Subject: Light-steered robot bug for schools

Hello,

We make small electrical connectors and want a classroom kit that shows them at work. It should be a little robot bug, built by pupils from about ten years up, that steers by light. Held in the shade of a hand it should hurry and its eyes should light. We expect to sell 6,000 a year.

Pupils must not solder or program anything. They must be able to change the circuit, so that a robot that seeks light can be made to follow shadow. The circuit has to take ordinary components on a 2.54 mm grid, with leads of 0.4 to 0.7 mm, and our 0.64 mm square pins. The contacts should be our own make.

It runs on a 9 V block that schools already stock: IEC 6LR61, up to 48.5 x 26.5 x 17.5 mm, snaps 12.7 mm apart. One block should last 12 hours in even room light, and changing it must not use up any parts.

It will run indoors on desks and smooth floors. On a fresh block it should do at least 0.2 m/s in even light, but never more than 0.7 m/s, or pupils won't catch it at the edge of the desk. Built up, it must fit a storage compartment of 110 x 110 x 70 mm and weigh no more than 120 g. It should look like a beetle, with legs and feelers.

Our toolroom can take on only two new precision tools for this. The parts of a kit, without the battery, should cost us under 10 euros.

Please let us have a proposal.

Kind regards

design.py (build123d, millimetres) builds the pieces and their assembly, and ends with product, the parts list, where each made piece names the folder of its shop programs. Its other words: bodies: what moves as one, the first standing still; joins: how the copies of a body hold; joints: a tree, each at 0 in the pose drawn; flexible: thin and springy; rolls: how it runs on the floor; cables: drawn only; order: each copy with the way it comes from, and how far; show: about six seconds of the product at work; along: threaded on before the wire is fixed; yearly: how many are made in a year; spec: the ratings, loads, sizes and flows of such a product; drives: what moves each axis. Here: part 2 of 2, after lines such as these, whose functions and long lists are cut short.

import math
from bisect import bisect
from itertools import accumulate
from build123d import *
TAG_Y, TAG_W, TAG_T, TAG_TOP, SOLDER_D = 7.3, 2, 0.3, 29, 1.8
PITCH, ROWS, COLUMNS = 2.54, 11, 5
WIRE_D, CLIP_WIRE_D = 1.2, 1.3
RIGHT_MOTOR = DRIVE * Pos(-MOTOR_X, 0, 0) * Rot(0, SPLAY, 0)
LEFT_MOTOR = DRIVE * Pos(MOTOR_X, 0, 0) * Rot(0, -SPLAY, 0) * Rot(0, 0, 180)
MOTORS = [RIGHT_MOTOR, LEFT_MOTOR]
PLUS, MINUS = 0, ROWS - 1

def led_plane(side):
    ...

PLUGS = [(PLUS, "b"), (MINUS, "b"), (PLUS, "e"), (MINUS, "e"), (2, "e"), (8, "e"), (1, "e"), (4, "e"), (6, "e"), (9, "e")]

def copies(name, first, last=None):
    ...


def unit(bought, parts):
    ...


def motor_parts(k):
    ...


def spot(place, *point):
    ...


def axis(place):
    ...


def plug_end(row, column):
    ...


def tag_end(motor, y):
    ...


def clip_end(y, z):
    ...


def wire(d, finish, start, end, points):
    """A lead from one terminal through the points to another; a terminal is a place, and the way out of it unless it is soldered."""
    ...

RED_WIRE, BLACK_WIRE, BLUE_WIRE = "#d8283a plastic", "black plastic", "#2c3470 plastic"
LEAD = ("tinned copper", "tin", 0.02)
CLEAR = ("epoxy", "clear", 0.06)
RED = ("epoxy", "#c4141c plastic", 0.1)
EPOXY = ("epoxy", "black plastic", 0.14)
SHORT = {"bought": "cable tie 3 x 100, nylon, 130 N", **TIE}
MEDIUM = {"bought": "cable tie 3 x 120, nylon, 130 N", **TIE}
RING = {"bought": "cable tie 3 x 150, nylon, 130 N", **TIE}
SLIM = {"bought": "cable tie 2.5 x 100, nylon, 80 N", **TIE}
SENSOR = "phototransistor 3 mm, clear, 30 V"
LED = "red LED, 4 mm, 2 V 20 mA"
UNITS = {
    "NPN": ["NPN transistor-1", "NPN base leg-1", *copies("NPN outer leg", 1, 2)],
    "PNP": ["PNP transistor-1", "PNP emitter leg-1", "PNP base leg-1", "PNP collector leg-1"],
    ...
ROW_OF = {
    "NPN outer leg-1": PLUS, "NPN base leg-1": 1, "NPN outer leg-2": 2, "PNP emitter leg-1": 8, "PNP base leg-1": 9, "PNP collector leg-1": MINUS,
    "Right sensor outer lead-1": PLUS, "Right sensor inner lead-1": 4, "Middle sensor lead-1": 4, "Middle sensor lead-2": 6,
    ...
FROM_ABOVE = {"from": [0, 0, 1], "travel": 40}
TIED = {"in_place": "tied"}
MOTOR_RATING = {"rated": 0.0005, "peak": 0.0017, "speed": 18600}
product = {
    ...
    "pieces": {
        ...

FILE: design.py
        **{f"{side} {name}": {**tie, "grams": grams} for side in ("Right", "Left")
           for name, tie, grams in (("feeler tie", RING, 0.6), ("middle leg tie", MEDIUM, 0.45), ("front leg tie", SHORT, 0.2))},
        **{name: {**SLIM, "grams": 0.3} for name in ("Board tie", "Back tie")},
        **unit(SENSOR, {"Middle sensor": CLEAR, "Middle sensor lead": LEAD}),
        **{name: part for side in ("Right", "Left") for name, part in {
            **unit(SENSOR, {f"{side} sensor": CLEAR, f"{side} sensor inner lead": LEAD, f"{side} sensor outer lead": LEAD}),
            **unit(LED, {f"{side} LED": RED, f"{side} LED inner lead": LEAD, f"{side} LED outer lead": LEAD})}.items()},
        **unit("NPN Darlington transistor BC517, TO-92, 30 V 0.5 A", {"NPN transistor": EPOXY, "NPN outer leg": LEAD, "NPN base leg": LEAD}),
        **unit("PNP Darlington transistor BC516, TO-92, 30 V 0.5 A", {"PNP transistor": EPOXY, "PNP emitter leg": LEAD, "PNP base leg": LEAD, "PNP collector leg": LEAD}),
        **unit("carbon film resistor 150 ohm 0.25 W", {"Resistor": ("ceramic", "#d2b48c paint", 0.1), "Resistor lead": LEAD}),
        **unit("single-pin crimp plug 2.54 mm, 3 A", {"Plug housing": ("PA6", "black plastic", 0.06), "Plug pin": ("brass", "tin", 0.08)}),
    },
    "bodies": {"body": ["Battery jacket-1"], "right rotor": ["Motor shaft-1", "Drive cap-1"], "left rotor": ["Motor shaft-2", "Drive cap-2"]},
    "joins": [
        ["Board backing-1", "Board body-1", "glue"],
        *[[f"Drive cap-{k}", f"Motor shaft-{k}", "press"] for k in (1, 2)],
        *[[f"Adhesive pad-{k}", other, "glue"] for k in (1, 2) for other in (f"Motor can-{k}", "Motor bracket-1")],
        *[[f"Motor tie-{k}", other, "tie"] for k in (1, 2) for other in (f"Motor can-{k}", "Motor bracket-1")],
        ["Right feeler tie-1", "Motor tie-1", "tie"], ["Left feeler tie-1", "Motor tie-2", "tie"],  # each is drawn tight through the other
        # A middle leg is tied by the ring at its loop; the other ring and the back tie press on it too
        *[[f"{side} feeler tie-1", other, "tie"] for side, far in (("Right", "Left"), ("Left", "Right"))
          for other in ("Battery jacket-1", f"{side} front leg tie-1", f"{far} middle leg tie-1")],
        ["Board tie-1", "Back tie-1", "tie"],  # each pawl locks in the other's teeth
        *[["Board tie-1", other, "tie"] for other in ("Battery jacket-1", "Board body-1")],
        ["Back tie-1", "Right front leg tie-1", "tie"],
        ["Clip plus socket-1", "Battery plus stud-1", "press"], ["Clip minus stud-1", "Battery minus socket-1", "press"],
        *[[f"Contact strip-{row + 1}", lead, "clamp"] for lead, row in ROW_OF.items()],
        ["Eye grommet-1", "Right LED-1", "press"], ["Eye grommet-2", "Left LED-1", "press"],
    ],
    # Each sensor is aimed at floor, front or ceiling by bending its soft leads, which stay as they are put;
    # the eyes and legs are set likewise. All are drawn fixed
    "joints": [
        {"name": "right drive", "type": "hinge", "on": "body", "moves": "right rotor", "at": spot(RIGHT_MOTOR, 0, 0, 0), "axis": axis(RIGHT_MOTOR)},
        {"name": "left drive", "type": "hinge", "on": "body", "moves": "left rotor", "at": spot(LEFT_MOTOR, 0, 0, 0), "axis": [-v for v in axis(LEFT_MOTOR)]},
    ],
    "drives": [
        {"joint": "right drive", "by": ["Motor can-1", "Motor shaft-1"], **MOTOR_RATING},
        {"joint": "left drive", "by": ["Motor can-2", "Motor shaft-2"], **MOTOR_RATING},
    ],
    "rolls": {"along": [0, -1, 0], "wheels": [["right drive", "Drive cap-1"], ["left drive", "Drive cap-2"]]},
    # One rail: 9 V from the block through the snap clip, which is the only switch and the stop; 34 mA in even light, 0.19 A with both motors stalled.
    #   Red clip lead to the plus row, black to the minus row; 26 AWG wire and 3 A plugs throughout.
    #   Both come up through the gap between the bracket's end and the battery, so that a tug at the clip meets two bends before the plugs, which hold with 1.1 N each.
    #   The fuse on the clip, between its plus contact and the red lead, holds 0.3 A and trips at about 0.6 A; the alkaline block's own 2 to 3 ohm
    #   would let a short draw 3 A or more. The clip goes on last and its plugs stay in the board.
    # Sensors: right (plus to 4), middle (4 to 6) and left (6 to minus) divide the rail, on their own leads; blue jumpers take 4 to base 1 and 6 to base 9.
    # Left motor: driver BC517 (collector plus, emitter 2, 0.5 A); red lead to row 2, black lead to minus.
    # Right motor: driver BC516 (collector minus, emitter 8, 0.5 A); red lead to row 8, black lead to plus, so it turns the other way.
    #   A driver gives off 0.07 W in even light and at most 0.24 W into a stalled motor, of the 0.6 W that it bears in free air.
    "cables": [
        wire(CLIP_WIRE_D, "#f03c1e plastic", clip_end(10.4, -4), plug_end(PLUS, "b"),  # battery plus
             [(20.5, 18, 6), (12, 23, 6.5), (6, 23.5, 13), (0.5, 20.5, 19), (-3, 16, 21), (-4, 13.5, 25), (-3, 10.5, 31),
              (-1.5, 7.5, 40), (0, 3, 46), (-1, -8, 53), (-11.5, -20, 46), (-12.5, -25.5, 36.5)]),
        wire(CLIP_WIRE_D, BLACK_WIRE, clip_end(8.9, -5.2), plug_end(MINUS, "b"),  # battery minus
             [(22.5, 13.5, 6.5), (16.5, 18, 5), (9.5, 20.5, 8), (4.5, 21, 14), (-0.5, 19.5, 17.5), (-4.5, 15.8, 18.7), (-6, 14.2, 23), (-5, 14, 27), (-3, 12.5, 32),
              (-1, 10.5, 36.5), (5.5, 4, 46.5), (10, -6.5, 50), (10.5, -15.5, 46.5), (7, -22, 41.5)]),
        wire(WIRE_D, RED_WIRE, tag_end(RIGHT_MOTOR, -TAG_Y), plug_end(8, "e"),  # right motor
             [(-3.5, 19, 38), (-2, 20, 44), (2.5, 17.5, 48.5), (5.5, 7.5, 44.5), (7.5, 2, 45.5), (6.5, -10, 46.5), (2.5, -15, 41)]),
        wire(WIRE_D, BLACK_WIRE, tag_end(RIGHT_MOTOR, TAG_Y), plug_end(PLUS, "e"),
             [(-2.5, 26.5, 31), (-0.5, 22, 36), (-0.5, 21, 46.5), (-0.5, 17.5, 49), (1.5, 8.5, 48.5), (3.5, 2.5, 48),
              (5, -8, 49), (-4.5, -14, 44.5), (-8, -16, 40)]),
        wire(WIRE_D, RED_WIRE, tag_end(LEFT_MOTOR, -TAG_Y), plug_end(2, "e"),  # left motor
             [(4, 28, 37), (-1, 24, 44), (-2, 18, 50), (0, 9.5, 53.5), (3.5, 2.5, 52), (7, -8.5, 52),
              (-1.5, -16, 52.5), (-8, -17, 46)]),
        wire(WIRE_D, BLACK_WIRE, tag_end(LEFT_MOTOR, TAG_Y), plug_end(MINUS, "e"),
             [(1, 16.5, 37.5), (-0.5, 15.5, 41.5), (2.5, 14, 50.5), (6, 5, 49.5), (11, -1.5, 47), (11.5, -5.5, 44.5), (10.5, -12.5, 40)]),
        wire(WIRE_D, BLUE_WIRE, plug_end(1, "e"), plug_end(4, "e"),  # jumpers
             [(-10, -18.5, 35), (-9, -25, 41.5), (-3.5, -24, 45.5), (1, -20.5, 41)]),
        wire(WIRE_D, BLUE_WIRE, plug_end(6, "e"), plug_end(9, "e"),
             [(1.5, -18.5, 39), (4, -19, 42), (8.5, -19, 42), (11, -18.5, 39)]),
    ],
    # To change the battery: take the clip off; lift the pawls of both rings and of the head behind the battery with a pin, and let 6 mm out of each;
    # draw the loop at the battery's base out and aside; slide the block out to the right. The three ties are drawn tight again on the new block, whatever its size.
    "order": [
        {"group": "board", "steps": [
            {"put": ["Board body-1"]},
            {"put": copies("Contact strip", 1, ROWS), "from": [0, 0, -1], "travel": 10},
            {"put": ["Board backing-1"], "from": [0, 0, -1], "travel": 5}]},
        {"group": "drive", "steps": [
            {"put": ["Motor bracket-1"]},
            *[step for k, motor in enumerate(MOTORS, 1) for step in (
                {"put": [f"Adhesive pad-{k}"], "from": list(-Plane(motor).x_dir), "travel": 10},
                {"put": motor_parts(k), "from": list(-Plane(motor).x_dir), "travel": 25},
                {"put": [f"Drive cap-{k}"], "from": list(-Plane(motor).z_dir), "travel": 15},
                {"put": [f"Motor tie-{k}"], **TIED})]]},
        {"put": ["Battery jacket-1", "Battery end-1", "Battery terminal plate-1", "Battery plus stud-1", "Battery minus socket-1"]},
        *[{"put": [f"{side} front leg tie-1"], "from": [0, 0, -1], "travel": 15} for side in ("Left", "Right")],
        *[{"put": [f"{side} middle leg tie-1"], **TIED} for side in ("Right", "Left")],
        {"put": ["@drive"], "from": [0, 1, 0], "travel": 30},
        {"put": ["Right feeler tie-1", "Left feeler tie-1"], **TIED},  # threaded through the motors' ties, which are drawn tight after them
        {"put": ["@board"], "from": [0, -1, 0], "travel": 55},
        {"put": ["Board tie-1"], **TIED},
        {"put": ["Back tie-1"], **TIED},
        *[{"put": UNITS[name], **FROM_ABOVE} for name in ("resistor", "NPN", "PNP", "middle sensor", "Right sensor", "Left sensor")],
        *[{"put": [f"Plug housing-{k}", f"Plug pin-{k}"], **FROM_ABOVE} for k in range(len(PLUGS), 2, -1)],
        *[{"put": UNITS[name], **FROM_ABOVE} for name in ("Right LED", "Left LED")],
        *[{"put": [f"Eye grommet-{k}"], "from": list(led_plane(side).z_dir), "travel": 10} for k, side in ((1, -1), (2, 1))],
        *[{"put": [f"Plug housing-{k}", f"Plug pin-{k}"], **FROM_ABOVE} for k in (1, 2)],
        {"put": ["Battery clip-1", "Clip plus socket-1", "Clip minus stud-1", "Clip fuse-1"], "from": [1, 0, 0], "travel": 25},
    ],
    "show": [{"move": {"roll": 30}, "seconds": 2.5, "steady": True}, {"light": True, "seconds": 0.5}, {"move": {"roll": 100}, "seconds": 3, "steady": True}],
    "spec": {"grams": 100, "volts": 9, "run_hours": 12},
}
